**Product**

A vacuum sponge gripper with its own vacuum source, for palletising robots. We sell it from our catalogue to integrators and small packing plants that stack mixed cartons and don't want a vacuum pump and hose beside the robot.

**Load and duty**

- Lift a centred 15 kg carton at 5 m/s² with a safety factor of 2, on 0.6 MPa air.
- Lift 5 kg at the same acceleration and factor when the carton covers only half the face, lengthways or crossways.
- Hold board that leaks up to 150 Nl/min over the whole face at -40 kPa.
- Follow tape and bulges up to 8 mm high.
- Grip within 0.5 s of contact; let go within 0.5 s of air off, with no second signal.
- Works face down in a guarded robot cell, among paper dust.

**Size and connections**

- At most 360 x 150 x 90 mm, without the hose fitting, and 4 kg.
- Robot adapter plate on top: four M6 bolts, 94 mm apart across and 60 to 200 mm apart along.
- Air: 0.4 to 0.6 MPa through a G1/8 fitting, at most 500 Nl/min. The arm also offers 24 V at 2 A.
- Two G1/8 ports for a customer's vacuum switch and blow-off.

**Use**

- A worn face is changed on the robot in 5 minutes, without tools.
- Noise at most 80 dB(A) at 1 m.

**Business**

- 300 a year. Other lengths will follow and should reuse most parts.
- Works cost at most €600; tooling at most €10,000 in all.
- We have a general machine shop with printers, sheet-metal work and an assembly bench. Suppliers cast, mould, extrude, cut, plate and coat for us.

# The design

**What the carton asks of the face**

1. **Force.** Lifting 15 kg at 5 m/s² takes 15 × (9.81 + 5) = 222 N, or 444 N with the safety factor. I plan on -40 kPa, since leaky board makes a deeper vacuum expensive in air. That needs 111 cm² of open suction area.

2. **58 cells.** Five staggered rows of 12 and 11 cells, 16 mm in diameter at 23 mm pitch, give 58 × 201 mm² = 117 cm², or 466 N at -40 kPa. Four rows give 46 cells and 92 cm², which would need -48 kPa. A sixth row fits in 150 mm only with narrower edges, and the payload doesn't need it. The face is 320 x 130 mm.

3. **Foam.** The face is 20 mm of EPDM sponge that squeezes by 10 mm, against the 8 mm asked. It is two 10 mm layers, each thin enough for a steel-rule die. A woven mesh with 0.1 mm openings lies between them and keeps coarse paper dust from the valves.

**Cells that the carton misses**

4. **A ball in each cell.** A fixed 0.8 mm restrictor per cell would be simplest. But it passes only about 4.7 l/min at a drop of 40 kPa, so leaky board, at 150/58 = 2.6 l/min a cell, loses at least 40 × (2.6/4.7)² = 12 kPa between chamber and cell. So each cell gets a loose 6 mm stainless ball in a 6.7 mm pocket. The rush of air through an open cell lifts the ball 2.9 mm onto the cone left by the drill. The small flow through board leaves it down.

5. **A bleed beside each ball.** A shut cell must recover if the carton seals late. A 2.5 mm bypass hole stands over a 0.8 mm hole in the film that carries the balls, so no cell shuts fully. The bleeds cost suction: I estimate -37 kPa with every cell open.

**Vacuum from the air line**

6. **Ejector, not pump.** Drawing 230 Nl/min at -40 kPa takes about 200 W even ideally (0.0038 m³/s × 101 kPa × ln(101/61)). The arm offers 48 W, so compressed air does the work.

7. **Three stages.** Shutting all the balls takes up to 58 × 11.7 = 680 l/min plus the bleeds. A single-stage ejector draws roughly what it consumes, here 400 Nl/min. Three mixing stages in series, with throats of 3.8, 5.5 and 8 mm, reuse the same jet. I estimate 980 Nl/min open and 230 Nl/min at -40 kPa. Rubber flaps shut off the second and third stages as the vacuum deepens.

8. **Four small cartridges.** Each has a 1.3 mm nozzle that passes about 100 Nl/min at 0.6 MPa. One cartridge with the same jet area would be twice the size, 40 mm thick, and the chamber is 38.5 mm high above the ribs. The cartridges are 99.5 mm long between shoulders, so they can't stand upright under the 90 mm limit.

9. **Inside the body.** The ejector is 184 mm long with its housings. On the end it breaks the 360 mm limit; beside the body its 27 mm breaks the 150 mm limit; on top it is in the adapter plate's way. It therefore hangs on one end cap and slides into the chamber like a drawer.

10. **Release.** There is no non-return valve. With the air off, the chamber fills backward through the first stages' open intakes. The price is that the load also drops if the supply fails.

**One section does the structural work**

11. **Extruded 6063-T6 body.** The 130 x 52 mm section, 284 mm long, holds the chamber, two top slots 94 mm apart for M6 nuts, a slot in each side, the screw channels and a floor rib over each cell row. Milling it from solid would start with a 5.2 kg bar and turn over two thirds of it into chips; a mould this long would take most of the tooling money. Another length needs another saw cut and new drilling, film, filler and pad.

12. **Floor.** At 0.08 MPa, a strip 108 mm wide with free ends sees 0.08 × 108²/8 = 117 N·mm per mm. On the 3 mm floor between the ribs that is 6 × 117/3² = 78 MPa, under half of the alloy's yield of 170 MPa. Each pick repeats this load, at most as ±39 MPa about a mean of 39 MPa, against a fatigue strength of about ±70 MPa.

13. **Caps.** Both are milled from 6061-T6, 17 mm thick, which leaves room for a 15 mm sealing face round a G1/8 port. Metal stops set each 2 mm gasket to 1.6 mm, so the squeeze doesn't depend on the fitter.

**Air in, noise out**

14. **Feed.** Air enters the top of the supply cap and runs through a tube to the rear housing, whose gallery feeds the cartridges. The pressure in five 12 mm sockets pushes that housing off with 5 × 113 mm² × 0.6 MPa = 339 N. Four M3 tie rods take 85 N each, or 17 MPa.

15. **Silencer.** The cartridges blow into a 48 mm deep pocket in the front housing. Open-cell foam splitters hide the exhaust slots from the jets, and the air leaves through 4 mm slits above and below them.

16. **Dead volume.** A rigid foam filler takes up 0.33 litres beyond the ejector, which would otherwise be emptied at every pick.

**Making 300 a year**

- Body: extruded, sawn, milled, drilled, tapped and anodised. The pocket's drill point forms the valve seat, so there are no separate seats.
- Caps and housings: milled. A die-casting die for any of them would not pay at this number.
- Nozzles (brass), stages and feed tube (aluminium): turned.
- Foam, backing, mesh, gaskets and flaps: cut on steel-rule dies, which are cheap.
- Valve film: laser cut, because of its 0.8 mm holes.
- Filler and silencer: milled from foam block.
- Bought: balls, slot nuts, screws, tie rods, pins, O-rings, plugs, sealing rings and label.

**Assembly and service**

1. Plug each cartridge together on its O-rings, stretching a flap over each collar.
2. Stand the supply cap on its outer face. Add gasket, front housing with silencer, screws, tie rods, feed tube, cartridges and rear housing.
3. Lay the body face up. Press in two pins, drop in the balls and stick on the film.
4. Feed in the slot nuts, slide in the ejector and screw on its cap. Fit the end cap with its gasket and filler.
5. Stick on the pad over the pins. Fit port plugs and label, then test the vacuum with the face open and covered.

The pad has a low-tack backing with dry ends as pull tabs; the film holds harder and keeps the balls in. Four cap screws free the whole ejector. The gripper has no cables. The robot's valve and hose stay on the arm.

**Check against the brief**

- 15 kg: the area is met, 466 N at -40 kPa against 444 N. The vacuum itself is to be tested.
- 5 kg on half the face: to be tested. Crossways, 23 whole cells remain; at -37 kPa they hold 171 N against 148 N.
- Leaky board: to be tested; 230 Nl/min is estimated against 150.
- 8 mm bulges: met in travel, 10 mm; sealing is to be tested.
- Paper dust: to be tested; the mesh stops only what is larger than its 0.1 mm openings.
- Grip and release in 0.5 s: to be tested.
- Size: met, 321.4 x 130.4 x 76 mm against 360 x 150 x 90 mm.
- Mass: met by estimate, about 3 kg against 4 kg.
- Air: 400 Nl/min at 0.6 MPa against 500 Nl/min, met by calculation. No electricity is used.
- Adapter plate: met, 94 mm across and 22 to 262 mm along, against the 60 to 200 mm asked.
- G1/8 inlet and two ports: met.
- Face change in 5 minutes: to be tested; it needs no tools.
- Noise: to be tested.
- Other lengths: met for shorter bodies that still hold the 184 mm ejector; caps, ejector and section carry over. A longer face has more balls to shut, so its suction is to be tested.
- €600 and €10,000: not costed; parts, assembly and tooling have to be priced before release. The shared extrusion, drilled valve seats, bought balls and cheap dies serve them.

Trade-offs:

- The load drops when the air fails, so the guarded cell is essential. The gripper's instructions therefore require three things on the robot's side, which add cost and floor space: a valve that stays open without power, a pressure switch that brings the arm to a gentle stop when the supply fails, and an air reserve that outlasts this stop. Stopping from 2 m/s at 2.2 m/s² takes 0.9 s and 400/60 × 0.9 = 6 Nl, which lowers a 10-litre tank between a non-return valve and the gripper's valve by 0.06 MPa. Whether the grip lasts through such a stop is to be tested with 15 kg before the gripper is released for use. Nobody may enter the cell while a carton still hangs, since an arm without power can't set it down. This hazard stays open: the buyer has to say whether customers' cells can take the valve, switch and tank, and hasn't answered yet.
- The foam's edge limits tipping across the face to about 5 N·m. A 15 kg carton 300 mm tall may be swung at only 5/(15 × 0.15) = 2.2 m/s². The instructions therefore have the robot's program cap the horizontal acceleration, in m/s², at 10 / (mass in kg × height in m), which costs cycle time. This rule holds only for cartons that cover the whole face. With 5 kg on half of it, crossways, suction less weight acts about 30 mm from the foam's edge and resists at most (171 - 49) × 0.03 = 3.7 N·m. Before the gripper is released for use, a tipping test has to confirm the 5 N·m and set a lower cap for cartons that cover less. Whether customers can live with the slower swing is also still a question for the buyer.
- The balls need gravity, so the gripper works only face down.
- At 0.4 MPa, with pockets drilled at their widest, I estimate that the balls may stay open until the carton covers about 14 cells. Shutting all 58 takes 760 l/min with the bleeds; the 820 l/min that I estimate there at 0.6 MPa may fall with the absolute air pressure to 820 × 0.5/0.7 = 586 l/min, and each covered cell saves 760/58 = 13 l/min. Half the face covers 23 cells, but shutting at 0.4 MPa is to be tested. So is shutting at 0.6 MPa, where 820 against 760 l/min leaves only 8% on an estimate.

design.py (build123d, millimetres) builds the pieces and their assembly, and ends with product, the parts list, where each made piece names the folder of its shop programs. Its other words: bodies: what moves as one, the first standing still; joins: how the copies of a body hold; joints: a tree, each at 0 in the pose drawn; after: joints that move first; holds_by: the pair that keeps a setting, or hand, or load; order: each copy with the way it comes from, and how far; show: about six seconds of the product at work; flexes: a piece that bends as the hinge; part_of: the larger machine; yearly: how many are made in a year; spec: the ratings, loads, sizes and flows of such a product; tools: tool points with their payload. Part 1 of 2:

FILE: design.py
"""Integrated vacuum sponge gripper, 130 x 320: the standard foam type with its built-in multistage ejector.

Body, caps and ejector are drawn with their own z along the gripper, x across it and y up, from the body's underside or, for the ejector, from its own axis.
"""
import math

from build123d import *


DRILL_POINT = 118
LEAD_IN, MOUTH = 0.5, 0.3  # chamfers on bores and spigots, and on the mouths of drilled and tapped holes

# Gripping face
FACE_L, FACE_W = 320, 130
PAD_T, PAD_R = 20, 1
PAD_SQUEEZE = 10
PAD_LAYERS = 2  # each thin enough for a steel-rule die, with the dust mesh between them
MESH_T = 0.1
BACKING_T, FILM_T = 0.5, 0.5
CELL_D, CELL_PITCH = 16, 23
CELL_ROWS, CELLS_IN_ROW = 5, 12  # every other row has one cell less
ORIFICE_D, ORIFICE_PCD, ORIFICES = 2, 4.4, 3  # the film's holes under each pocket, with the ball resting between them
BLEED_D, BYPASS_X = 0.8, 6.5  # the film's restrictor under the bypass hole, which stands beside each pocket
PIN_D, PIN_L, PIN_SPAN = 3, 10, 272  # ISO 2338 pins that locate film and pad; both stand in one row, so neither goes on turned round
PIN_BORE, PIN_DEPTH, PIN_CORE, PIN_DRILL = 2.98, 6.5, 2.8, 7.5
PIN_HOLE, PIN_SLOT, PIN_ROOM = 3.2, 5, 10  # round hole and slot in film and backing, and the clearance in the foam

# Extrusion
BODY_L, BODY_H = 284, 52
SHOULDER_Y, TOP_W, TOP_R = 33, 121, 2  # the sides curve in from the shoulder to the top
EDGE_R = 0.5
WALL, SIDE_WALL = 3, 11  # the side walls hold the slots and screw channels
SLOT_SPAN, SLOT_OPEN = 94, 8.5  # T-slots for size 8 slot nuts
SLOT_W, SLOT_LIP, SLOT_DEPTH, SLOT_BEVEL, SLOT_WALL = 14.2, 3, 10.7, 2.4, 2.3
SIDE_SLOT_Y, SIDE_SLOT_OPEN = 23, 10
SIDE_SLOT_W, SIDE_SLOT_LIP, SIDE_SLOT_DEPTH = 14, 2, 8.5
FLUTE_Y, FLUTE_PITCH, FLUTE_R, FLUTES = 7, 3.5, 0.8, 3
RIB_W, RIB_Y, HOLLOW_R = 10, 10.5, 1  # a floor rib over each row of cells; the outer two reach the walls and carry the ejector
BALL_D, POCKET_D, POCKET_DEPTH, SEAT_D = 6, 6.7, 7.4, 2.5  # the drill's cone is the ball's seat
CHANNEL_D, CHANNEL_TAP = 4.2, 12  # screw channels at the core size of M5

# Caps
CAP_T, CAP_PROUD, CAP_BEVEL = 17, 0.2, 0.4
SCREW_D, SCREW_L, SCREW_HOLE = 5, 20, 5.5  # ISO 4762 M5
SCREW_SPAN, SCREW_YS = 118, (9, 39.5)
RECESS_W, RECESS_DEPTH = 11, 5.5
SPIGOT_H, SPIGOT_PLAY, SPIGOT_R = 3, 0.3, 3  # pilots the cap in the extrusion
CREST_W, CREST_R = 66, 5.5  # the spigot's crest backs the gasket's top run
GASKET_T, GASKET_SET, GASKET_W = 2, 1.6, 112.6  # as cut and as clamped, and its width between the screws
STOP_SPAN = 114.4  # the screws draw two stops of the cap hard on the extrusion, which sets the gasket's squeeze
STOP_RAMP, GASKET_TRIM = 1, 0.5  # at their lower edges, so that a cap slides on over the pad's end
PORT_D, PORT_PITCH, PORT_CORE, PORT_TAP, PORT_DEPTH = 9.728, 0.907, 8.8, 11.5, 14  # ISO 228 G1/8 air inlet, switch and blow-off ports
PORT_SPAN, SPOT_D, SPOT_DEPTH = 64, 15, 1.5  # ISO 1179-1 spot faces; the inlet's fitting seals on the cap's flat top
SENSE_D, SENSE_SPAN, SENSE_Y = 3, 60, 40.5  # joins each outer port to the chamber
PILOT_H, PILOT_PLAY = 2, 0.05  # an oval boss in the silencer's pocket centres and clocks the front housing
EXHAUST_L, EXHAUST_SPAN = 33, 53  # two slots, hidden from the jets by the silencer's splitters
LABEL_W, LABEL_H, LABEL_T, LABEL_R, LABEL_Y = 48, 28, 0.2, 2, 25

# Ejector housings
EJECTOR_Y = 25
HOUSING_W, HOUSING_H, HOUSING_R = 106, 26, 3
RUNNER_R, RELIEF_SPAN, RELIEF_R = 1.5, 90, 8.5  # two runners slide on the outer ribs and keep the underside off the valve holes
FRONT_L, REAR_L = 60, 24
FRONT_RAMP, REAR_RAMP = 2, 1.5  # lift the runners onto the ribs
STATION_XS = (-37.5, -16.5, 16.5, 37.5)  # four cartridges
SILENCER_W, SILENCER_H, SILENCER_DEPTH = 91.5, 18, 48
FACE_RING_D, FACE_GROOVE_R, FACE_GROOVE_DEPTH = 67, 11, 1.2  # the O-ring round the silencer: its bore as sold, and its groove
SPLITTER_W, SPLITTER_T, SPLITTER_R, PLENUM_L, CORE_PLAY = 88, 10, 4.5, 7, 0.1
AIR_SOCKET_D, AIR_SOCKET_DEPTH, AIR_SOCKET_LEAD, CAP_SOCKET_DEPTH, OUTLET_D = 12, 9, 1, 7, 16
AIRWAY_D, CROSSWAY_D, GALLERY_D, GALLERY_Z = 6, SCREW_HOLE, 7, 8
FEED_D, FEED_SEAT_RUN = 12, 2  # the tube as drawn, and how far its turned seats stand out of their bores
BOLT_D, BOLT_PITCH, BOLT_L, BOLT_HOLE, BOLT_CORE = 4, 0.7, 70, 4.5, 3.3  # ISO 4762 M4, from the front housing into the supply cap
BOLT_SPAN, BOLT_TAP, BOLT_DRILL = (98, 18), 11.5, 14
ROD_D, ROD_PITCH, ROD_SCREW_L, ROD_HOLE, ROD_CORE = 3, 0.5, 30, 3.4, 2.5  # M3 tie rods, and the ISO 4762 screws that hold the rear housing on them
ROD_SPAN, ROD_TAP, ROD_DRILL = (54, 20), 7.5, 9
SEAL_PLAY, END_PLAY = 0.1, 0.5  # of a spigot with an O-ring in its socket
CORD, GROOVE_W, GROOVE_LAND = 1.5, 2, 1.5  # O-ring cord and groove
AIR_RING_D, OUTLET_RING_D = 9.5, 13.5  # O-ring bores

# Cartridge: a drive nozzle and three mixing stages, each plugged on an O-ring into the cup of the next; the air presses them against their shoulders
CARTRIDGE_D, CUP_D, CUP_DEPTH, CUP_FLOOR = 20, 18, 13, 2.5
CUP_LEAD, CUP_LEAD_L = 0.4, 1.1  # eases the O-ring in
JOINT_PLAY, JOINT_L, JOINT_LEAD = 0.05, 5, 0.3
STAGE_RING_D, STAGE_CORD, STAGE_GROOVE_W = 16.5, 1, 1.5
NOSE_L, NOSE_LAND = 6, 0.6
FUNNEL_ANGLE, FUNNEL_FLARE = 60, 2  # at the mouth of each throat
JET_D, JET_MOUTH_D, JET_BORE_D, JET_BORE_Z = 1.3, 2, 5, 5.5  # 100 Nl/min at 0.6 MPa
JET_FLANGE_T, JET_NOSE_D = 2.5, 6
FIRST = {"throat": 3.8, "mouth": 4.3, "taper": 7, "waist": 6}
SECOND = {"throat": 5.5, "mouth": 6, "taper": 7, "waist": 16}
THIRD = {"throat": 8, "mouth": 12, "taper": 24, "length": 40}
WAIST_D, FLANGE_T, OUTLET_L = 8, 2, 10
INTAKE_D, INTAKE_Z, INTAKES = 4, 9.5, 4  # open holes of the first stage
VALVE_HOLE_D, VALVE_PCD, VALVE_HOLES = 2.5, 12, 10
NECK_D, COLLAR_D, COLLAR_T = 7.5, 9, 1  # the flap floats on the neck, behind the collar
FLAP_D, FLAP_T, FLAP_PLAY, FLAP_LIFT = 16.5, 1, 0.3, 1.5

# Volume filler
FILLER_L, FILLER_PLAY = 88, 0.3
FILLER_BEVEL = HOLLOW_R  # the upper edges clear the chamber's round corners
FILLER_GROOVES = ((12, 14), (6, 19))  # width and height of the clearance over each rib, and of the vacuum groove above it

# Bought parts
SOCKET_HEADS = {3: (5.5, 2.5), 4: (7, 3), 5: (8.5, 4)}  # ISO 4762: head diameter and key
NUT_THREAD, NUT_L, NUT_W, NUT_B, NUT_EDGE = 6, 22, 13.5, 6.4, 4  # slot nut, size 8, M6
NUT_NECK, NUT_RIB, NUT_END = 7.8, 1.2, 8
NUT_BALL, NUT_BALL_X, NUT_BALL_OUT = 3.5, 11.6, 1.3
NUT_XS, NUT_SPAN = (94, 118), 100  # as delivered, and as set for the robot's adapter plate
PLUG_L, PLUG_COLLAR_D, PLUG_COLLAR_T, PLUG_KEY = 8, 14, 3, 5  # DIN 908 G1/8
RING_HOLE, RING_D, RING_T = 10.2, 13.5, 1  # DIN 7603
TAPER_D, TAPER_PITCH, TAPER_L, TAPER_KEY = 8, 1, 8, 4  # DIN 906 M8x1
TAPER_WELL_D, TAPER_WELL, TAPER_TAP, TAPER_SUNK = 9, 4, 12, 1.5  # the thread starts half a plug down, so the plug binds below the face
ROD_AF, ROD_STUD, ROD_SOCKET = 5.5, 6, 10  # male-female hexagon standoff

# Sizes that follow from these
LAYER_T = PAD_T / PAD_LAYERS
ROW_XS = [(row - (CELL_ROWS - 1) / 2) * CELL_PITCH for row in range(CELL_ROWS)]
CELLS = [((k - (CELLS_IN_ROW - row % 2 - 1) / 2) * CELL_PITCH, x) for row, x in enumerate(ROW_XS) for k in range(CELLS_IN_ROW - row % 2)]  # along, across
BYPASSES = [(along + BYPASS_X, across) for along, across in CELLS]
PINS = [(end * PIN_SPAN / 2, ROW_XS[-2]) for end in (-1, 1)]
SCREWS = [(side * SCREW_SPAN / 2, y) for side in (-1, 1) for y in SCREW_YS]
BOLTS, RODS = ([(i * span[0] / 2, j * span[1] / 2) for i in (-1, 1) for j in (-1, 1)] for span in (BOLT_SPAN, ROD_SPAN))
PORT_XS, SENSE_XS, EXHAUST_XS = ((-span / 2, span / 2) for span in (PORT_SPAN, SENSE_SPAN, EXHAUST_SPAN))
HOLLOW_W = FACE_W - 2 * SIDE_WALL
STEP_X, STEP_Y = (SLOT_SPAN - SLOT_W) / 2 - SLOT_WALL, BODY_H - SLOT_DEPTH - SLOT_WALL  # the hollow's corner under each T-slot
SPIGOT_W, SPIGOT_Y, SPIGOT_STEP_Y, CREST_Y = HOLLOW_W - 2 * SPIGOT_PLAY, RIB_Y + SPIGOT_PLAY, STEP_Y - SPIGOT_PLAY, BODY_H - WALL - SPIGOT_PLAY
RUNNER_Y = SPIGOT_Y - EJECTOR_Y  # level with the spigot's underside
FILLER_W, FILLER_TOP_W = HOLLOW_W - 2 * FILLER_PLAY, 2 * (STEP_X - FILLER_PLAY)
FILLER_Y, FILLER_STEP_Y, FILLER_TOP_Y = WALL + FILLER_PLAY, STEP_Y - FILLER_PLAY, BODY_H - WALL - FILLER_PLAY
CAP_H = BODY_H + CAP_PROUD
AIRWAY_DEPTH = CAP_H - EJECTOR_Y + AIRWAY_D / 2 + 1
GALLERY_DEPTH = HOUSING_W / 2 + 1  # drilled from both sides
SILENCER_SPAN, FRONT_FLOOR = SILENCER_W - SILENCER_H, FRONT_L - SILENCER_DEPTH
CORE_W, CORE_L = SILENCER_H - 2 * CORE_PLAY, SILENCER_DEPTH - PILOT_H
CUP_L = CUP_DEPTH + CUP_FLOOR
FIRST_L, SECOND_L = (CUP_L + stage["waist"] + FLANGE_T for stage in (FIRST, SECOND))
CARTRIDGE_L = JET_FLANGE_T + FIRST_L + SECOND_L + THIRD["length"]
ROD_L = CARTRIDGE_L + END_PLAY
AIR_SPIGOT_L = AIR_SOCKET_DEPTH - END_PLAY
FEED_L = AIR_SOCKET_DEPTH + ROD_L + FRONT_L - PILOT_H + CAP_SOCKET_DEPTH - END_PLAY
FEED_SEATS = (AIR_SOCKET_DEPTH + FEED_SEAT_RUN, FEED_L - AIR_SOCKET_DEPTH - ROD_L + FEED_SEAT_RUN)
GROOVE_Z = GROOVE_LAND + GROOVE_W / 2  # from the end of a spigot
STAGE_GROOVE_Z = JOINT_L - GROOVE_LAND - STAGE_GROOVE_W / 2  # from a stage's shoulder
FEED_GROOVES = (GROOVE_Z, AIR_SOCKET_DEPTH + ROD_L + FRONT_FLOOR / 2, FEED_L - GROOVE_Z)
POINT = 0.5 / math.tan(math.radians(DRILL_POINT / 2))  # a drill's point, per mm of diameter
BALL_LIFT = POCKET_DEPTH + POINT * POCKET_D - BALL_D / 2 / math.sin(math.radians(DRILL_POINT / 2)) - BALL_D / 2

UP = (Align.CENTER, Align.CENTER, Align.MIN)
DOWN = (Align.CENTER, Align.CENTER, Align.MAX)


def funnel_depth(flare):
    return flare / 2 / math.tan(math.radians(FUNNEL_ANGLE / 2))


def drilled(d, depth, thread=0, thread_depth=0, mouth=0):
    """A hole down from z = 0, with the drill's point, its thread and its countersunk mouth."""
    with BuildPart() as hole:
        with BuildSketch(Plane.XZ):
            Polygon((0, 0), (0, -depth - POINT * d), (d / 2, -depth), (d / 2, 0), align=None)
        revolve(axis=Axis.Z)
        if thread:
            Cylinder(thread / 2, thread_depth, align=DOWN)
        if mouth:
            Cone(max(d, thread) / 2, max(d, thread) / 2 + mouth, mouth, align=DOWN)
    return hole.part


def ramp(y, z, size):
    """The wedge that a lead-in takes off a lower, leading edge, which runs across at y, z."""
    with BuildPart() as wedge:
        with BuildSketch(Plane.YZ):
            Polygon((y - size, z), (y + size, z), (y - size, z + 2 * size), align=None)
        extrude(amount=FACE_W, both=True)
    return wedge.part


def outline(proud=0):
    """The outside of extrusion and caps."""
    side, top = FACE_W / 2 + proud, (TOP_W / 2 + proud, BODY_H + proud)
    with BuildSketch() as sketch:
        with BuildLine():
            Polyline((0, 0), (side, 0), (side, SHOULDER_Y))
            TangentArc((side, SHOULDER_Y), top, tangent=(0, 1))
            Line(top, (0, top[1]))
            mirror(about=Plane.YZ)
        make_face()
        fillet([v for v in sketch.vertices().group_by(Axis.Y)[-1] if abs(v.X) > 1], TOP_R)
        fillet([v for v in sketch.vertices().group_by(Axis.Y)[0] if abs(v.X) > 1], EDGE_R)
    return sketch.sketch


def hollow(floor=WALL):
    """The vacuum chamber's section from floor up, without the floor ribs."""
    with BuildSketch() as sketch:
        with Locations((0, floor)):
            Rectangle(HOLLOW_W, STEP_Y - floor, align=(Align.CENTER, Align.MIN))
            Rectangle(2 * STEP_X, BODY_H - WALL - floor, align=(Align.CENTER, Align.MIN))
        fillet(sketch.vertices(), HOLLOW_R)
    return sketch.sketch


def body_section():
    with BuildSketch() as slots:
        with Locations((SLOT_SPAN / 2, BODY_H - SLOT_DEPTH)):
            Rectangle(SLOT_W, SLOT_DEPTH - SLOT_LIP, align=(Align.CENTER, Align.MIN))
            chamfer(slots.vertices().group_by(Axis.Y)[0], SLOT_BEVEL)
            Rectangle(SLOT_OPEN, 2 * SLOT_DEPTH, align=(Align.CENTER, Align.MIN))
        with Locations((FACE_W / 2 - SIDE_SLOT_DEPTH, SIDE_SLOT_Y)):
            Rectangle(SIDE_SLOT_DEPTH - SIDE_SLOT_LIP, SIDE_SLOT_W, align=(Align.MIN, Align.CENTER))
            Rectangle(2 * SIDE_SLOT_DEPTH, SIDE_SLOT_OPEN, align=(Align.MIN, Align.CENTER))
        mirror(about=Plane.YZ)
    with BuildSketch() as section:
        add(outline())
        smooth = section.vertices()
        add(slots.sketch, mode=Mode.SUBTRACT)
        fillet([v for v in section.vertices() if min(v.distance_to(s) for s in smooth) > 0.01], EDGE_R)
        add(hollow(), mode=Mode.SUBTRACT)
        with Locations([(x, 0) for x in ROW_XS]):
            Rectangle(RIB_W, RIB_Y, align=(Align.CENTER, Align.MIN))
        with Locations([(side * HOLLOW_W / 2, 0) for side in (-1, 1)]):
            Rectangle(RIB_W, RIB_Y, align=(Align.CENTER, Align.MIN))
        fillet([v for v in section.vertices() if WALL - 0.01 < v.Y < RIB_Y + 0.01 and abs(v.X) < HOLLOW_W / 2 + 0.01], HOLLOW_R)
        with Locations((0, FLUTE_Y)), GridLocations(FACE_W, FLUTE_PITCH, 2, FLUTES):
            Circle(FLUTE_R, mode=Mode.SUBTRACT)
        with Locations(SCREWS):
            Circle(CHANNEL_D / 2, mode=Mode.SUBTRACT)
    return section.sketch


def underside(places):
    return Locations([Location((across, 0, along), (90, 0, 0)) for along, across in places])


def make_body():
    with BuildPart() as body:
        extrude(body_section(), amount=BODY_L / 2, both=True)
        with underside(CELLS):
            add(drilled(POCKET_D, POCKET_DEPTH, mouth=MOUTH), mode=Mode.SUBTRACT)
        with underside(CELLS + BYPASSES):
            Cylinder(SEAT_D / 2, RIB_Y + 1, align=DOWN, mode=Mode.SUBTRACT)
        with underside(PINS):
            add(drilled(PIN_CORE, PIN_DRILL), mode=Mode.SUBTRACT)
            CounterSinkHole(PIN_BORE / 2, PIN_BORE / 2 + MOUTH, PIN_DEPTH, counter_sink_angle=90)
        with Locations([Location((x, y, end * BODY_L / 2), (90 - end * 90, 0, 0)) for end in (-1, 1) for x, y in SCREWS]):
            CounterSinkHole(SCREW_D / 2, SCREW_D / 2 + MOUTH, CHANNEL_TAP, counter_sink_angle=90)
    return body.part


def spigot_outline():
    with BuildSketch() as sketch:
        with Locations((0, SPIGOT_Y)):
            Rectangle(SPIGOT_W, SPIGOT_STEP_Y - SPIGOT_Y, align=(Align.CENTER, Align.MIN))
            Rectangle(CREST_W, CREST_Y - SPIGOT_Y, align=(Align.CENTER, Align.MIN))
        roots = sketch.vertices().group_by(Axis.Y)[1].sort_by(Axis.X)[1:3]
        fillet([v for v in sketch.vertices() if v not in roots], SPIGOT_R)
        fillet([v for v in sketch.vertices() if min(v.distance_to(root) for root in roots) < 0.01], CREST_R)
    return sketch.sketch


def pilot_outline():
    with BuildSketch() as sketch:
        with Locations((0, EJECTOR_Y)):
            SlotOverall(SILENCER_W - PILOT_PLAY, SILENCER_H - PILOT_PLAY)
    return sketch.sketch


def make_end_cap():
    with BuildPart() as cap:
        extrude(outline(CAP_PROUD), amount=CAP_T)
        chamfer(cap.edges().group_by(Axis.Z)[-1], CAP_BEVEL)
        extrude(spigot_outline(), amount=SPIGOT_H, dir=(0, 0, -1))
        chamfer(cap.edges().group_by(Axis.Z)[0], LEAD_IN)
        with BuildSketch():  # the stops
            add(outline(CAP_PROUD))
            Rectangle(STOP_SPAN, 3 * CAP_H, mode=Mode.SUBTRACT)
        extrude(amount=-GASKET_SET)
        add(ramp(0, -GASKET_SET, STOP_RAMP), mode=Mode.SUBTRACT)
        with BuildSketch(Plane.XY.offset(CAP_T)):  # the screws' recesses are open to the sides
            with Locations([(x + math.copysign(RECESS_W / 2, x), y) for x, y in SCREWS]):
                SlotCenterToCenter(RECESS_W, RECESS_W)
        extrude(amount=-RECESS_DEPTH, mode=Mode.SUBTRACT)
        with Locations([Location((x, y, -GASKET_SET), (180, 0, 0)) for x, y in SCREWS]):
            CounterSinkHole(SCREW_HOLE / 2, SCREW_HOLE / 2 + MOUTH, CAP_T, counter_sink_angle=90)
    return cap.part


def make_supply_cap():
    seat = Plane((0, EJECTOR_Y, -SPIGOT_H), x_dir=(1, 0, 0), z_dir=(0, 0, -1))
    top = Plane((0, CAP_H, CAP_T / 2), x_dir=(1, 0, 0), z_dir=(0, 1, 0))
    with BuildPart() as cap:
        add(make_end_cap())
        extrude(pilot_outline(), amount=-SPIGOT_H - PILOT_H)
        chamfer(cap.edges().group_by(Axis.Z)[0], LEAD_IN)
        with Locations(top):  # air inlet
            add(drilled(PORT_CORE, PORT_DEPTH, PORT_D, PORT_TAP, MOUTH), mode=Mode.SUBTRACT)
            add(drilled(AIRWAY_D, AIRWAY_DEPTH), mode=Mode.SUBTRACT)
            with Locations([(x, 0) for x in PORT_XS]):  # chamber ports
                add(drilled(PORT_CORE, PORT_DEPTH, PORT_D, PORT_TAP), mode=Mode.SUBTRACT)
                Cylinder(SPOT_D / 2, SPOT_DEPTH, align=DOWN, mode=Mode.SUBTRACT)
        with Locations([Location((x, SENSE_Y, -SPIGOT_H), (180, 0, 0)) for x in SENSE_XS]):
            add(drilled(SENSE_D, SPIGOT_H + CAP_T / 2), mode=Mode.SUBTRACT)
        with Locations(seat.offset(PILOT_H)):  # the feed tube's socket
            CounterSinkHole(AIR_SOCKET_D / 2, AIR_SOCKET_D / 2 + LEAD_IN, CAP_SOCKET_DEPTH, counter_sink_angle=90)
            add(drilled(CROSSWAY_D, PILOT_H + SPIGOT_H + CAP_T / 2), mode=Mode.SUBTRACT)
        with Locations(seat), Locations(BOLTS):
            add(drilled(BOLT_CORE, BOLT_DRILL, BOLT_D, BOLT_TAP, MOUTH), mode=Mode.SUBTRACT)
        with BuildSketch(Plane.XY.offset(CAP_T)):  # exhaust
            with Locations([(x, EJECTOR_Y) for x in EXHAUST_XS]):
                SlotOverall(EXHAUST_L, SPLITTER_T)
        extrude(amount=-CAP_T - SPIGOT_H - PILOT_H, mode=Mode.SUBTRACT)
        chamfer([edge for wire in cap.faces().sort_by(Axis.Z)[-1].inner_wires() for edge in wire.edges()], LEAD_IN)
    return cap.part


def make_cap_gasket():
    with BuildPart() as gasket:
        with BuildSketch():
            with Locations((0, GASKET_TRIM)):
                RectangleRounded(GASKET_W, BODY_H - GASKET_TRIM, EDGE_R, align=(Align.CENTER, Align.MIN))
            add(hollow(RIB_Y), mode=Mode.SUBTRACT)  # the spigot fills this window and locates the gasket
        extrude(amount=GASKET_T)
    return gasket.part


def pin_holes():
    with BuildSketch() as sketch:
        with Locations(PINS[0]):
            Circle(PIN_HOLE / 2)
        with Locations(PINS[1]):
            SlotOverall(PIN_SLOT, PIN_HOLE)
    return sketch.sketch


def make_valve_film():
    """Self-adhesive, but dry under the balls. It ends with the extrusion, so it has no free end to lift."""
    with BuildPart() as film:
        with BuildSketch():
            RectangleRounded(BODY_L, FACE_W, PAD_R)
            with Locations(CELLS), PolarLocations(ORIFICE_PCD / 2, ORIFICES, start_angle=180):
                Circle(ORIFICE_D / 2, mode=Mode.SUBTRACT)
            with Locations(BYPASSES):
                Circle(BLEED_D / 2, mode=Mode.SUBTRACT)
            add(pin_holes(), mode=Mode.SUBTRACT)
        extrude(amount=FILM_T)
    return film.part


def pad_face():
    with BuildSketch() as sketch:
        RectangleRounded(FACE_L, FACE_W, PAD_R)
        with Locations(CELLS):
            Circle(CELL_D / 2, mode=Mode.SUBTRACT)
    return sketch.sketch


def make_pad_backing():
    """Carries the pad and its peelable adhesive; its dry ends under the caps are the pull tabs."""
    with BuildPart() as backing:
        with BuildSketch():
            add(pad_face())
            add(pin_holes(), mode=Mode.SUBTRACT)
        extrude(amount=BACKING_T)
    return backing.part


def make_foam_pad():
    with BuildPart() as pad:
        with BuildSketch():
            add(pad_face())
            with Locations(PINS):
                Circle(PIN_ROOM / 2, mode=Mode.SUBTRACT)
        extrude(amount=LAYER_T)
    return pad.part


def make_dust_mesh():
    """Woven polyester with 0.1 mm openings, which the layers' adhesive fills between the cells; drawn without its weave"""
    with BuildPart() as mesh:
        with BuildSketch():
            RectangleRounded(FACE_L, FACE_W, PAD_R)
        extrude(amount=MESH_T)
    return mesh.part


def make_filler():
    """Takes up the chamber's dead room, so that the vacuum comes quickly."""
    with BuildPart() as filler:
        with BuildSketch() as section:
            with Locations((0, FILLER_Y)):
                Rectangle(FILLER_W, FILLER_STEP_Y - FILLER_Y, align=(Align.CENTER, Align.MIN))
                Rectangle(FILLER_TOP_W, FILLER_TOP_Y - FILLER_Y, align=(Align.CENTER, Align.MIN))
            steps, top = section.vertices().group_by(Axis.Y)[-2:]
            chamfer([*top, *(v for v in steps if abs(v.X) > STEP_X)], FILLER_BEVEL)
            for width, height in FILLER_GROOVES:
                with Locations([(x, 0) for x in ROW_XS]):
                    Rectangle(width, height, align=(Align.CENTER, Align.MIN), mode=Mode.SUBTRACT)
            width, height = FILLER_GROOVES[0]
            with Locations([(side * (ROW_XS[-1] + width / 2), 0) for side in (-1, 1)]):  # the outer grooves are open to the sides
                Rectangle(width, height, align=(Align.CENTER, Align.MIN), mode=Mode.SUBTRACT)
        extrude(amount=FILLER_L)
    return filler.part


def housing_face():
    with BuildSketch() as sketch:
        with Locations((0, RUNNER_Y)):
            Rectangle(HOUSING_W, HOUSING_H / 2 - RUNNER_Y, align=(Align.CENTER, Align.MIN))
        fillet(sketch.vertices().group_by(Axis.Y)[-1], HOUSING_R)
        fillet(sketch.vertices().group_by(Axis.Y)[0], RUNNER_R)
        with Locations((0, -HOUSING_H / 2 - RELIEF_R)):
            SlotCenterToCenter(RELIEF_SPAN, 2 * RELIEF_R, mode=Mode.SUBTRACT)
    return sketch.sketch


def housing_block(length, lead):
    """A housing's outside; the end at z = 0 goes into the extrusion first."""
    with BuildPart() as block:
        extrude(housing_face(), amount=length)
        chamfer(block.edges().group_by(Axis.Z)[0], LEAD_IN)
        add(ramp(RUNNER_Y, 0, lead), mode=Mode.SUBTRACT)
    return block.part


def make_front_housing():
    """Holds the cartridges' outlets and the tie rods; its pocket is the silencer."""
    with BuildPart() as housing:
        add(housing_block(FRONT_L, FRONT_RAMP))
        with BuildSketch(Plane.XY.offset(FRONT_L)):
            SlotOverall(SILENCER_W, SILENCER_H)
        extrude(amount=-SILENCER_DEPTH, mode=Mode.SUBTRACT)
        with BuildSketch(Plane.XY.offset(FRONT_L)):
            SlotCenterToCenter(SILENCER_SPAN, 2 * FACE_GROOVE_R + GROOVE_W)
            SlotCenterToCenter(SILENCER_SPAN, 2 * FACE_GROOVE_R - GROOVE_W, mode=Mode.SUBTRACT)
        extrude(amount=-FACE_GROOVE_DEPTH, mode=Mode.SUBTRACT)
        with Locations(-Plane.XY):
            with Locations(BOLTS):
                CounterSinkHole(BOLT_HOLE / 2, BOLT_HOLE / 2 + MOUTH, FRONT_L, counter_sink_angle=90)
            with Locations(RODS):
                add(drilled(ROD_CORE, ROD_DRILL, ROD_D, ROD_TAP, MOUTH), mode=Mode.SUBTRACT)
            CounterSinkHole(AIR_SOCKET_D / 2, AIR_SOCKET_D / 2 + LEAD_IN, counter_sink_angle=90)
            with Locations([(x, 0) for x in STATION_XS]):
                CounterSinkHole(OUTLET_D / 2, OUTLET_D / 2 + LEAD_IN, counter_sink_angle=90)
    return housing.part


def make_rear_housing():
    """Shares the compressed air from the feed tube among the cartridges."""
    with BuildPart() as housing:
        add(housing_block(REAR_L, REAR_RAMP))
        with Locations(-Plane.XY), Locations(RODS):
            CounterSinkHole(ROD_HOLE / 2, ROD_HOLE / 2 + MOUTH, REAR_L, counter_sink_angle=90)
        with Locations([(x, 0, REAR_L) for x in (0, *STATION_XS)]):
            CounterSinkHole(AIR_SOCKET_D / 2, AIR_SOCKET_D / 2 + AIR_SOCKET_LEAD, AIR_SOCKET_DEPTH, counter_sink_angle=90)
            add(drilled(AIRWAY_D, REAR_L - GALLERY_Z), mode=Mode.SUBTRACT)
        with Locations([Location((side * HOUSING_W / 2, 0, GALLERY_Z), (0, side * 90, 0)) for side in (-1, 1)]):
            add(drilled(TAPER_WELL_D, TAPER_WELL), mode=Mode.SUBTRACT)
            add(drilled(GALLERY_D, GALLERY_DEPTH, TAPER_D, TAPER_TAP), mode=Mode.SUBTRACT)
    return housing.part


def make_silencer_block():
    """A core round the feed tube, with a splitter to each side. The jets strike the splitters and leave through the slits above and below them."""
    with BuildPart() as block:
        with BuildSketch(Plane.XZ) as plan:
            with Locations((0, CORE_L / 2)):
                Rectangle(CORE_W, CORE_L)
                Rectangle(SPLITTER_W, CORE_L - 2 * PLENUM_L)
            fillet([v for v in plan.vertices() if abs(v.X) < CORE_W and 1 < v.Y < CORE_L - 1], SPLITTER_R)
        extrude(amount=SPLITTER_T / 2, both=True)
        Box(CORE_W, CORE_W, CORE_L, align=UP)
        Cylinder(FEED_D / 2, CORE_L, align=UP, mode=Mode.SUBTRACT)
    return block.part


def ring_groove(d, z, width=GROOVE_W):
    """An O-ring's groove, down to diameter d, with its middle at z."""
    with BuildPart() as groove:
        with BuildSketch(Plane.XY.offset(z)):
            Circle(CARTRIDGE_D)
            Circle(d / 2, mode=Mode.SUBTRACT)
        extrude(amount=width / 2, both=True)
    return groove.part


def air_spigot():
    """Radius and z of the end that goes into the rear housing, up to its shoulder at z = 0."""
    r = (AIR_SOCKET_D - SEAL_PLAY) / 2
    return [(r - LEAD_IN, -AIR_SPIGOT_L), (r, LEAD_IN - AIR_SPIGOT_L), (r, 0)]


def outlet_spigot(z):
    """Likewise the end that goes into the front housing, from its shoulder at z."""
    r = (OUTLET_D - SEAL_PLAY) / 2
    return [(r, z), (r, z + OUTLET_L - LEAD_IN), (r - LEAD_IN, z + OUTLET_L)]


def cup_spigot(z):
    """Likewise the spigot that plugs into the next stage's cup."""
    r = (CUP_D - JOINT_PLAY) / 2
    return [(CARTRIDGE_D / 2, z), (r, z), (r, z + JOINT_L - JOINT_LEAD), (r - JOINT_LEAD, z + JOINT_L)]


def stage_bore(stage, length):
    """Cup, funnel, throat and diffuser of a stage, from the cup's rim at z = 0."""
    r = stage["throat"] / 2
    return [(CUP_D / 2 + CUP_LEAD, 0), (CUP_D / 2, CUP_LEAD_L), (CUP_D / 2, CUP_DEPTH), (r + FUNNEL_FLARE / 2, CUP_DEPTH),
            (r, CUP_DEPTH + funnel_depth(FUNNEL_FLARE)), (r, length - stage["taper"]), (stage["mouth"] / 2, length)]


def make_drive_nozzle():
    face, tip = JET_FLANGE_T + JOINT_L, JET_FLANGE_T + JOINT_L + NOSE_L
    with BuildPart() as nozzle:
        with BuildSketch(Plane.XZ):
            Polygon((JET_BORE_D / 2, -AIR_SPIGOT_L), *air_spigot(), (CARTRIDGE_D / 2, 0), *cup_spigot(JET_FLANGE_T),
                    (JET_NOSE_D / 2, face), (JET_MOUTH_D / 2 + NOSE_LAND, tip), (JET_MOUTH_D / 2, tip), (JET_D / 2, tip - funnel_depth(JET_MOUTH_D - JET_D)),
                    (JET_D / 2, JET_BORE_Z + POINT * (JET_BORE_D - JET_D)), (JET_BORE_D / 2, JET_BORE_Z), align=None)
        revolve(axis=Axis.Z)
        add(ring_groove(AIR_RING_D, GROOVE_Z - AIR_SPIGOT_L), mode=Mode.SUBTRACT)
        add(ring_groove(STAGE_RING_D, JET_FLANGE_T + STAGE_GROOVE_Z, STAGE_GROOVE_W), mode=Mode.SUBTRACT)
    return nozzle.part


def valve_stage(stage):
    """A mixing stage whose flange carries the flap valve of the stage after it."""
    flange = CUP_L + stage["waist"]
    seat = flange + FLANGE_T + JOINT_L
    collar, tip = seat + FLAP_T + FLAP_LIFT, seat + NOSE_L
    with BuildPart() as part:
        with BuildSketch(Plane.XZ):
            Polygon((CARTRIDGE_D / 2, 0), (CARTRIDGE_D / 2, CUP_L), (WAIST_D / 2, CUP_L), (WAIST_D / 2, flange), (CARTRIDGE_D / 2, flange),
                    *cup_spigot(flange + FLANGE_T), (NECK_D / 2, seat), (NECK_D / 2, collar), (COLLAR_D / 2, collar), (COLLAR_D / 2, collar + COLLAR_T),
                    (stage["mouth"] / 2 + NOSE_LAND, tip), *stage_bore(stage, tip)[::-1], align=None)
        revolve(axis=Axis.Z)
        add(ring_groove(STAGE_RING_D, flange + FLANGE_T + STAGE_GROOVE_Z, STAGE_GROOVE_W), mode=Mode.SUBTRACT)
        with Locations((0, 0, flange)), PolarLocations(VALVE_PCD / 2, VALVE_HOLES):
            Cylinder(VALVE_HOLE_D / 2, seat - flange, align=UP, mode=Mode.SUBTRACT)
    return part.part


def make_first_stage():
    with BuildPart() as stage:
        add(valve_stage(FIRST))
        with Locations((0, 0, INTAKE_Z)), PolarLocations(CUP_D / 2, INTAKES):
            Cylinder(INTAKE_D / 2, INTAKE_D, rotation=(0, 90, 0), mode=Mode.SUBTRACT)
    return stage.part


def make_second_stage():
    return valve_stage(SECOND)


def make_third_stage():
    shoulder = THIRD["length"]
    with BuildPart() as stage:
        with BuildSketch(Plane.XZ):
            Polygon((CARTRIDGE_D / 2, 0), (CARTRIDGE_D / 2, shoulder), *outlet_spigot(shoulder), *stage_bore(THIRD, shoulder + OUTLET_L)[::-1], align=None)
        revolve(axis=Axis.Z)
        add(ring_groove(OUTLET_RING_D, shoulder + OUTLET_L / 2), mode=Mode.SUBTRACT)
    return stage.part


def make_stage_flap():
    with BuildPart() as flap:
        with BuildSketch():
            Circle(FLAP_D / 2)
            Circle((NECK_D + FLAP_PLAY) / 2, mode=Mode.SUBTRACT)
        extrude(amount=FLAP_T)
    return flap.part


def make_feed_tube():
    with BuildPart() as tube:
        Cylinder((AIR_SOCKET_D - SEAL_PLAY) / 2, FEED_L, align=UP)
        chamfer(tube.edges().filter_by(GeomType.CIRCLE), LEAD_IN)
        with Locations((0, 0, FEED_SEATS[0])):  # left as drawn between its two turned ends
            Cylinder(FEED_D / 2, FEED_L - sum(FEED_SEATS), align=UP)
        Cylinder(AIRWAY_D / 2, FEED_L, align=UP, mode=Mode.SUBTRACT)
        for z in FEED_GROOVES:
            add(ring_groove(AIR_RING_D, z), mode=Mode.SUBTRACT)
    return tube.part


def make_valve_ball():
    with BuildPart() as ball:
        Sphere(BALL_D / 2)
    return ball.part


def make_o_ring(bore, cord=CORD):
    with BuildPart() as ring:
        Torus((bore + cord) / 2, cord / 2)
    return ring.part


def make_silencer_o_ring():
    """A round O-ring, as it lies in the front housing's groove."""
    with BuildSketch() as groove:
        SlotCenterToCenter(SILENCER_SPAN, 2 * FACE_GROOVE_R)
    path = groove.wire()
    with BuildPart() as ring:
        with BuildSketch(Plane(path @ 0, z_dir=path % 0)):
            Circle(CORD / 2)
        sweep(path=path)
    return ring.part


def make_socket_screw(d, length):
    head, key = SOCKET_HEADS[d]
    with BuildPart() as screw:
        Cylinder(head / 2, d, align=UP)
        Cylinder(d / 2, length, align=DOWN)
        chamfer(screw.edges().group_by(Axis.Z)[0] + screw.edges().group_by(Axis.Z)[-1], 0.1 * d)
        with BuildSketch(Plane.XY.offset(d)):
            RegularPolygon(key / 2, 6, major_radius=False)
        extrude(amount=-0.55 * d, mode=Mode.SUBTRACT)
    return screw.part


def make_tie_rod():
    with BuildPart() as rod:
        with BuildSketch():
            RegularPolygon(ROD_AF / 2, 6, major_radius=False)
        extrude(amount=ROD_L)
        Cylinder(ROD_D / 2, ROD_STUD, align=DOWN)
        chamfer(rod.edges().group_by(Axis.Z)[0], MOUTH)
        with Locations((0, 0, ROD_L)):
            Hole(ROD_D / 2, ROD_SOCKET)
    return rod.part


def make_locating_pin():
    with BuildPart() as pin:
        Cylinder(PIN_D / 2, PIN_L, align=UP)
        chamfer(pin.edges().filter_by(GeomType.CIRCLE), MOUTH)
    return pin.part


def make_slot_nut():
    low = NUT_W / 2 - (NUT_B - NUT_EDGE)
    half = [(low, -NUT_B), (NUT_W / 2, -NUT_EDGE), (NUT_W / 2, 0), (NUT_NECK / 2, 0), (NUT_NECK / 2, NUT_RIB)]
    with BuildPart() as nut:
        with BuildSketch(Plane.YZ.offset(-NUT_END)):
            Polygon(*half, *[(-y, z) for y, z in half[::-1]], align=None)
        extrude(amount=NUT_L)
        with Locations((NUT_BALL_X, 0, NUT_BALL / 2 - NUT_B - NUT_BALL_OUT)):
            Sphere(NUT_BALL / 2)  # the sprung ball, which presses on the slot's floor
        Hole(NUT_THREAD / 2)
    return nut.part


def make_port_plug():
    with BuildPart() as plug:
        Cylinder(PORT_D / 2, PLUG_L, align=DOWN)
        Cylinder(PLUG_COLLAR_D / 2, PLUG_COLLAR_T, align=UP)
        chamfer(plug.edges().group_by(Axis.Z)[0] + plug.edges().group_by(Axis.Z)[-1], LEAD_IN)
        with BuildSketch(Plane.XY.offset(PLUG_COLLAR_T)):
            RegularPolygon(PLUG_KEY / 2, 6, major_radius=False)
        extrude(amount=-PLUG_KEY, mode=Mode.SUBTRACT)
    return plug.part


def make_sealing_ring():
    with BuildPart() as ring:
        Cylinder(RING_D / 2, RING_T, align=UP)
        Hole(RING_HOLE / 2)
    return ring.part


def make_gallery_plug():
    with BuildPart() as plug:
        Cone(TAPER_D / 2 - TAPER_L / 64, TAPER_D / 2 + TAPER_L / 64, TAPER_L, align=DOWN)  # the thread tapers 1:16
        chamfer(plug.edges().filter_by(GeomType.CIRCLE), 0.6 * TAPER_PITCH)
        with BuildSketch():
            RegularPolygon(TAPER_KEY / 2, 6, major_radius=False)
        extrude(amount=-TAPER_KEY, mode=Mode.SUBTRACT)
    return plug.part


def make_label():
    with BuildPart() as label:
        with BuildSketch():
            RectangleRounded(LABEL_W, LABEL_H, LABEL_R)
        extrude(amount=LABEL_T)
    return label.part


# Places in the product: x along the gripper toward the supply cap, the foam's face on z = 0
BACKING_Z = PAD_T + MESH_T
FILM_Z = BACKING_Z + BACKING_T
BODY_Z = FILM_Z + FILM_T
AXIS_Z = BODY_Z + EJECTOR_Y
CAP_X = BODY_L / 2 + GASKET_SET  # each cap's sealing face
PORT_X, PORT_Z = CAP_X + CAP_T / 2, BODY_Z + CAP_H - SPOT_DEPTH
SPIGOT_X = CAP_X - SPIGOT_H
FRONT_X = SPIGOT_X - FRONT_L
NOZZLE_X = FRONT_X - CARTRIDGE_L
FIRST_X = NOZZLE_X + JET_FLANGE_T
SECOND_X = FIRST_X + FIRST_L
THIRD_X = SECOND_X + SECOND_L
REAR_X = FRONT_X - ROD_L - REAR_L
FEED_X = FRONT_X - ROD_L - AIR_SOCKET_DEPTH
NUT_Z = BODY_Z + BODY_H - SLOT_LIP
FLAPS = [(x + JOINT_L, y) for y in STATION_XS for x in (SECOND_X, THIRD_X)]
NUTS = [(x, side * SLOT_SPAN / 2) for side in (-1, 1) for x in NUT_XS]
AIR_RINGS = [(NOZZLE_X - AIR_SPIGOT_L + GROOVE_Z, y) for y in STATION_XS] + [(FEED_X + z, 0) for z in FEED_GROOVES]
STAGE_RINGS = [(x + STAGE_GROOVE_Z, y) for y in STATION_XS for x in (FIRST_X, SECOND_X, THIRD_X)]


def along(x, y=0, z=AXIS_Z, way=1):
    """Lays a piece's own z along the gripper, toward the supply cap (way 1) or away from it."""
    return Location(Plane((x, y, z), x_dir=(0, way, 0), z_dir=(way, 0, 0)))

if __name__ == "__main__":
    pad, ball, pin, gasket, slot_nut, rod = make_foam_pad(), make_valve_ball(), make_locating_pin(), make_cap_gasket(), make_slot_nut(), make_tie_rod()
    nozzle, first, second, third, flap = make_drive_nozzle(), make_first_stage(), make_second_stage(), make_third_stage(), make_stage_flap()
    air_ring, outlet_ring, stage_ring = make_o_ring(AIR_RING_D), make_o_ring(OUTLET_RING_D), make_o_ring(STAGE_RING_D, STAGE_CORD)
    screw, bolt, rod_screw = make_socket_screw(SCREW_D, SCREW_L), make_socket_screw(BOLT_D, BOLT_L), make_socket_screw(ROD_D, ROD_SCREW_L)
    port_plug, sealing_ring, gallery_plug = make_port_plug(), make_sealing_ring(), make_gallery_plug()
    squeeze = (GASKET_T - GASKET_SET) / 2
    assembly = Compound(children=[
        *[Location((0, 0, k * (LAYER_T + MESH_T))) * pad for k in range(PAD_LAYERS)],  # Foam pad
        Location((0, 0, LAYER_T)) * make_dust_mesh(),  # Dust mesh-1
        Location((0, 0, BACKING_Z)) * make_pad_backing(),  # Pad backing-1
        Location((0, 0, FILM_Z)) * make_valve_film(),  # Valve film-1
        along(0, 0, BODY_Z) * make_body(),  # Body-1
        *[Location((x, y, BODY_Z + PIN_DEPTH - PIN_L)) * pin for x, y in PINS],  # Locating pin
        *[Location((x, y, BODY_Z + BALL_D / 2)) * ball for x, y in CELLS],  # Valve ball
        along(CAP_X, 0, BODY_Z) * make_supply_cap(),  # Supply cap-1
        along(-CAP_X, 0, BODY_Z, -1) * make_end_cap(),  # End cap-1
        *[along(way * (BODY_L / 2 - squeeze), 0, BODY_Z, way) * gasket for way in (1, -1)],  # Cap gasket
        *[along(way * (CAP_X + CAP_T - RECESS_DEPTH), y, BODY_Z + z, way) * screw for way in (1, -1) for y, z in SCREWS],  # Cap screw
        *[Location((x, y, NUT_Z)) * slot_nut for x, y in NUTS],  # Slot nut
        *[Location((PORT_X, y, PORT_Z)) * sealing_ring for y in PORT_XS],  # Sealing ring
        *[Location((PORT_X, y, PORT_Z + RING_T)) * port_plug for y in PORT_XS],  # Port plug
        along(-CAP_X - CAP_T, 0, BODY_Z + LABEL_Y, -1) * make_label(),  # Label-1
        along(-SPIGOT_X, 0, BODY_Z) * make_filler(),  # Filler-1
        along(SPIGOT_X - FACE_GROOVE_DEPTH + CORD / 2) * make_silencer_o_ring(),  # Silencer O-ring-1
        along(FRONT_X) * make_front_housing(),  # Front housing-1
        along(FRONT_X + FRONT_FLOOR) * make_silencer_block(),  # Silencer block-1
        along(REAR_X) * make_rear_housing(),  # Rear housing-1
        *[Location((REAR_X + GALLERY_Z, side * (HOUSING_W / 2 - TAPER_SUNK), AXIS_Z), (-side * 90, 0, 0)) * gallery_plug for side in (-1, 1)],  # Gallery plug
        along(FEED_X) * make_feed_tube(),  # Feed tube-1
        *[along(NOZZLE_X, y) * nozzle for y in STATION_XS],  # Drive nozzle
        *[along(FIRST_X, y) * first for y in STATION_XS],  # First stage
        *[along(SECOND_X, y) * second for y in STATION_XS],  # Second stage
        *[along(THIRD_X, y) * third for y in STATION_XS],  # Third stage
        *[along(x, y) * flap for x, y in FLAPS],  # Stage flap
        *[along(x, y) * air_ring for x, y in AIR_RINGS],  # Air O-ring
        *[along(x, y) * stage_ring for x, y in STAGE_RINGS],  # Stage O-ring
        *[along(FRONT_X + OUTLET_L / 2, y) * outlet_ring for y in STATION_XS],  # Outlet O-ring
        *[along(FRONT_X, y, AXIS_Z + z, -1) * bolt for y, z in BOLTS],  # Housing screw
        *[along(FRONT_X, y, AXIS_Z + z, -1) * rod for y, z in RODS],  # Tie rod
        *[along(REAR_X, y, AXIS_Z + z, -1) * rod_screw for y, z in RODS],  # Rod screw
    ])


def copies(name, count, first=1):
    return [f"{name}-{k}" for k in range(first, first + count)]


def put(names, way, travel):
    return {"put": [names] if isinstance(names, str) else names, "from": way, "travel": travel}


AHEAD, BEHIND, ABOVE, BELOW = [1, 0, 0], [-1, 0, 0], [0, 0, 1], [0, 0, -1]
BALL_NOS, FLAP_NOS, NUT_NOS, CARTRIDGE_NOS = (range(1, len(places) + 1) for places in (CELLS, FLAPS, NUTS, STATION_XS))
NUT_BACK = -(BODY_L / 2 + NUT_XS[0] - NUT_END)  # the inner nut, to the end cap
NUT_GAP = NUT_XS[1] - NUT_XS[0] - NUT_L
NUT_FORTH = BODY_L / 2 - NUT_XS[1] - (NUT_L - NUT_END)  # the outer nut, to the supply cap
UNCOVERED = [n for n, (x, y) in zip(BALL_NOS, CELLS) if x > CELL_PITCH]  # the cells beyond the edge of a carton that covers part of the face


def cartridge_steps(n):
    return {"group": f"cartridge {n}", "steps": [
        {"put": [f"Drive nozzle-{n}"]},
        put(f"Air O-ring-{n}", BEHIND, 10),
        put(f"Stage O-ring-{3 * n - 2}", AHEAD, 12),
        put(f"First stage-{n}", AHEAD, 15),
        put(f"Stage O-ring-{3 * n - 1}", AHEAD, 12),
        put(f"Stage flap-{2 * n - 1}", AHEAD, 10),  # each flap is stretched over its collar
        put(f"Second stage-{n}", AHEAD, 15),
        put(f"Stage O-ring-{3 * n}", AHEAD, 12),
        put(f"Stage flap-{2 * n}", AHEAD, 10),
        put(f"Third stage-{n}", AHEAD, 15),
        put(f"Outlet O-ring-{n}", AHEAD, 10)]}


# The gripper has no electrics. Its valve, hose and stop circuit belong to the robot that carries it.
# Air: 0.4 to 0.6 MPa at the G1/8 inlet > feed tube > gallery > four cartridges (400 Nl/min in all) > silencer > two exhaust slots.
# Vacuum: load > foam cell > dust mesh > film holes > past the ball, or through the bleed > chamber > stage intakes and flaps > exhaust.
# Suction at 0.6 MPa: about 980 Nl/min open, 230 Nl/min at -40 kPa, none at -77 kPa.
# Silencer: four lined slits, 4 high and 32 long, take off 6 to 10 dB, and their two turns more; 3 kPa of back pressure at open flow.
# Valves: an open cell lifts its 0.89 g ball at 9.5 to 11.7 l/min, as its pocket is drilled; 760 l/min at most shut all 58, and the ejector draws 820 there.
# A carton that leaks 3 Nl/min a cell at -40 kPa stays at 70% or less of the 5 Nl/min that lift a ball at 5 m/s2 downward.
# Bleeds: each shut cell passes 4.6 Nl/min, so the chamber stands at -37 kPa with no load and -45 kPa with that carton over all cells.
# A cell that seals late is drawn down through its bleed: its ball falls back on an airtight load, and on that carton it holds -31 kPa with the ball up.
# Grip: 58 cells of 16 mm hold 525 N at -45 kPa. The rated 15 kg is a centred load over all cells, lifted at 5 m/s2 on 0.6 MPa, with a safety factor over 2.
# A smaller load is rated at 0.25 kg for each cell that it covers, and a swung one at 5 N m of tipping across the face.
# Release: with the air off, the chamber fills backward through the exhaust and the first stages' open intakes.
# Service: the pad peels off with its mesh. The supply cap draws the ejector out, four screws free the cartridges, and these pull apart by hand.
product = {
    "name": "Integrated vacuum sponge gripper 130 x 320",
    "yearly": 300,
    "part_of": "palletising robot",
    "pieces": {
        "Body": {"folder": "body", "material": "aluminium 6063-T6", "finish": "#d3d7db anodised aluminium"},
        "Supply cap": {"folder": "supply_cap", "material": "aluminium 6061-T6", "finish": "#34363a anodised aluminium",
                       "threads": [{"male": False, "d": BOLT_D, "pitch": BOLT_PITCH, "from": [x, EJECTOR_Y + y, -SPIGOT_H], "to": [x, EJECTOR_Y + y, BOLT_TAP - SPIGOT_H]} for x, y in BOLTS]},
        "End cap": {"folder": "end_cap", "material": "aluminium 6061-T6", "finish": "#34363a anodised aluminium"},
        "Cap gasket": {"folder": "cap_gasket", "material": "rubber NBR", "finish": "black rubber"},
        "Valve film": {"folder": "valve_film", "material": "PET", "finish": "#d8dadc plastic"},
        "Pad backing": {"folder": "pad_backing", "material": "PET", "finish": "#d8dadc plastic"},
        "Dust mesh": {"folder": "dust_mesh", "material": "fabric", "finish": "black fabric"},
        "Foam pad": {"folder": "foam_pad", "material": "foam", "finish": "black foam"},  # self-adhesive EPDM sponge
        "Filler": {"folder": "filler", "material": "foam", "finish": "#d9d2b0 foam"},  # rigid closed-cell PVC foam, which does not give
        "Front housing": {"folder": "front_housing", "material": "aluminium 6061-T6", "finish": "aluminium",
                          "threads": [{"male": False, "d": ROD_D, "pitch": ROD_PITCH, "from": [x, y, 0], "to": [x, y, ROD_TAP]} for x, y in RODS]},
        "Rear housing": {"folder": "rear_housing", "material": "aluminium 6061-T6", "finish": "aluminium",
                         "threads": [{"male": False, "d": TAPER_D, "pitch": TAPER_PITCH, "from": [side * (HOUSING_W / 2 - TAPER_WELL), 0, GALLERY_Z],
                                      "to": [side * (HOUSING_W / 2 - TAPER_TAP), 0, GALLERY_Z]} for side in (-1, 1)]},
        "Silencer block": {"folder": "silencer_block", "material": "foam", "finish": "#55585c foam"},  # firm open-cell polyurethane acoustic foam
        "Feed tube": {"folder": "feed_tube", "material": "aluminium 6061-T6", "finish": "aluminium"},
        "Drive nozzle": {"folder": "drive_nozzle", "material": "brass C360", "finish": "brass"},
        "First stage": {"folder": "first_stage", "material": "aluminium 6061-T6", "finish": "aluminium"},
        "Second stage": {"folder": "second_stage", "material": "aluminium 6061-T6", "finish": "aluminium"},
        "Third stage": {"folder": "third_stage", "material": "aluminium 6061-T6", "finish": "aluminium"},
        "Stage flap": {"folder": "stage_flap", "material": "rubber NBR", "finish": "black rubber"},
        "Valve ball": {"bought": f"BALL {BALL_D}", "finish": "stainless steel"},
        "Locating pin": {"bought": f"ISO2338 {PIN_D}x{PIN_L}"},
        "Cap screw": {"bought": f"ISO4762 M{SCREW_D}x{SCREW_L}", "finish": "stainless steel"},
        "Housing screw": {"bought": f"ISO4762 M{BOLT_D}x{BOLT_L}"},
        "Rod screw": {"bought": f"ISO4762 M{ROD_D}x{ROD_SCREW_L}"},
        "Tie rod": {"bought": f"male-female hexagon standoff M{ROD_D} x {ROD_L:g} + {ROD_STUD}, {ROD_AF} across flats, steel", "material": "free-cutting steel 11SMnPb30", "finish": "zinc steel", "grams": 20.3,
                    "threads": [{"male": True, "d": ROD_D, "pitch": ROD_PITCH, "from": [0, 0, 0], "to": [0, 0, -ROD_STUD]},
                                {"male": False, "d": ROD_D, "pitch": ROD_PITCH, "from": [0, 0, ROD_L], "to": [0, 0, ROD_L - ROD_SOCKET]}]},
        "Stage O-ring": {"bought": f"ORING {STAGE_RING_D}x{STAGE_CORD}", "material": "rubber NBR"},
        "Air O-ring": {"bought": f"ORING {AIR_RING_D}x{CORD}", "material": "rubber NBR"},
        "Outlet O-ring": {"bought": f"ORING {OUTLET_RING_D}x{CORD}", "material": "rubber NBR"},
        "Silencer O-ring": {"bought": f"O-ring {FACE_RING_D} x {CORD}, NBR 70", "material": "rubber NBR", "finish": "black rubber", "grams": 0.45},
        "Slot nut": {"bought": "T-slot nut for profile, slot 8, M6, drop-in with ball, steel", "material": "mild steel", "finish": "zinc steel", "grams": 13.8,
                     "threads": [{"male": False, "d": NUT_THREAD, "pitch": 1, "from": [0, 0, NUT_RIB], "to": [0, 0, -NUT_B]}]},
        "Port plug": {"bought": "screw plug DIN908 G1/8, steel, hexagon socket 5", "material": "mild steel S235", "finish": "zinc steel", "grams": 7.1,
                      "threads": [{"male": True, "d": PORT_D, "pitch": PORT_PITCH, "from": [0, 0, 0], "to": [0, 0, -PLUG_L]}]},
        "Sealing ring": {"bought": "flat sealing ring DIN 7603 10 x 13.5 x 1, aluminium, for M10", "material": "aluminium 1050-H14", "finish": "aluminium", "grams": 0.17},
        "Gallery plug": {"bought": "taper screw plug DIN906 M8x1, steel, hexagon socket 4", "material": "mild steel S235", "finish": "blackened steel", "grams": 2.5,
                         "threads": [{"male": True, "d": TAPER_D, "pitch": TAPER_PITCH, "taper": "1:16", "from": [0, 0, 0], "to": [0, 0, -TAPER_L]}]},
        "Label": {"bought": f"self-adhesive polyester label {LABEL_W} x {LABEL_H}", "material": "PET", "finish": "white plastic", "grams": 0.4},
    },
    "bodies": {
        "gripper": ["Body-1"],
        "foam face": ["Foam pad-1"],
        **{f"ball {n}": [f"Valve ball-{n}"] for n in BALL_NOS},
        **{f"flap {n}": [f"Stage flap-{n}"] for n in FLAP_NOS},
        **{f"nut {n}": [f"Slot nut-{n}"] for n in NUT_NOS},
    },
    # Cap screws (4 N m), housing screws (2 N m), tie rods and rod screws (0.7 N m) also take removable threadlocker, and the gallery plugs thread sealant
    "joins": [
        *[[name, "Body-1", "press"] for name in copies("Locating pin", len(PINS))],
        ["Valve film-1", "Body-1", "glue"],  # high-tack adhesive film, a spare part: it is drawn off with the body face up, and the balls stay in their pockets
        ["Pad backing-1", "Valve film-1", "glue"],  # low-tack, so that a worn pad leaves the film behind; the vacuum presses this joint shut
        ["Foam pad-2", "Pad backing-1", "glue"],
        ["Dust mesh-1", "Foam pad-2", "glue"],
        ["Foam pad-1", "Dust mesh-1", "glue"],
        ["Filler-1", "End cap-1", "glue"],
        ["Label-1", "End cap-1", "glue"],
    ],
    "joints": [
        {"name": "foam squeeze", "type": "slide", "on": "gripper", "moves": "foam face", "at": [0, 0, PAD_T / 2], "axis": ABOVE, "range": [0, PAD_SQUEEZE], "flexes": "Foam pad-1", "holds_by": "load"},
        *[{"name": f"ball {n}", "type": "slide", "on": "gripper", "moves": f"ball {n}", "at": [x, y, BODY_Z + BALL_D / 2], "axis": ABOVE, "range": [0, BALL_LIFT], "holds_by": "load"}
          for n, (x, y) in zip(BALL_NOS, CELLS)],
        *[{"name": f"flap {n}", "type": "slide", "on": "gripper", "moves": f"flap {n}", "at": [x, y, AXIS_Z], "axis": AHEAD, "range": [0, FLAP_LIFT], "holds_by": "load"}
          for n, (x, y) in zip(FLAP_NOS, FLAPS)],
        *[{"name": f"nut {n}", "type": "slide", "on": "gripper", "moves": f"nut {n}", "at": [x, y, NUT_Z], "axis": AHEAD, "holds_by": [f"Slot nut-{n}", "Body-1"],
           **({"range": [NUT_BACK, NUT_GAP + NUT_FORTH], "after": {f"nut {n + 1}": NUT_FORTH}} if n % 2
              else {"range": [NUT_BACK - NUT_GAP, NUT_FORTH], "after": {f"nut {n - 1}": NUT_BACK}})}
          for n, (x, y) in zip(NUT_NOS, NUTS)],
    ],
    "tools": [{"on": "Foam pad-1", "at": [0, 0, 0], "payload_kg": 15}],
    "order": [
        *[cartridge_steps(n) for n in CARTRIDGE_NOS],
        {"group": "feed", "steps": [{"put": ["Feed tube-1"]}, put("Air O-ring-5", BEHIND, 10), put("Air O-ring-6", AHEAD, FRONT_L + 5), put("Air O-ring-7", AHEAD, 10)]},
        {"group": "silencer", "steps": [{"put": ["Front housing-1"]}, put("Silencer block-1", AHEAD, FRONT_L), put("Silencer O-ring-1", AHEAD, 10)]},
        {"group": "manifold", "steps": [{"put": ["Rear housing-1"]}, put("Gallery plug-1", [0, -1, 0], 12), put("Gallery plug-2", [0, 1, 0], 12)]},
        {"group": "ejector", "steps": [  # built upright, on the cap's outer face
            {"put": ["Supply cap-1"]},
            put("Cap gasket-1", BEHIND, 10),
            put("@silencer", BEHIND, 10),
            put(copies("Housing screw", len(BOLTS)), BEHIND, BOLT_L + 5),
            put(copies("Tie rod", len(RODS)), BEHIND, 10),
            put("@feed", BEHIND, FEED_L),
            *[put(f"@cartridge {n}", BEHIND, ROD_L + 15) for n in CARTRIDGE_NOS],
            put("@manifold", BEHIND, 15),
            put(copies("Rod screw", len(RODS)), BEHIND, ROD_SCREW_L + 5)]},
        {"group": "pad", "steps": [{"put": ["Pad backing-1"]}, put("Foam pad-2", BELOW, 10), put("Dust mesh-1", BELOW, 10), put("Foam pad-1", BELOW, 10)]},
        {"group": "closure", "steps": [{"put": ["End cap-1"]}, put("Cap gasket-2", AHEAD, 10), put("Filler-1", AHEAD, 10)]},
        {"put": ["Body-1"]},
        put(copies("Locating pin", len(PINS)), BELOW, 12),  # with the body face up
        put(copies("Valve ball", len(CELLS)), BELOW, 12),
        put("Valve film-1", BELOW, 10),
        put(["Slot nut-1", "Slot nut-3"], AHEAD, 65),
        put(["Slot nut-2", "Slot nut-4"], AHEAD, 40),
        put("@ejector", AHEAD, BODY_L / 2 - REAR_X + 10),
        put(copies("Cap screw", len(SCREWS)), AHEAD, 30),
        put("@closure", BEHIND, FILLER_L + 10),
        put(copies("Cap screw", len(SCREWS), len(SCREWS) + 1), BEHIND, 30),
        put("@pad", BELOW, 10),
        put(copies("Sealing ring", len(PORT_XS)), ABOVE, 10),
        put(copies("Port plug", len(PORT_XS)), ABOVE, 15),
        put("Label-1", BEHIND, 10),
    ],
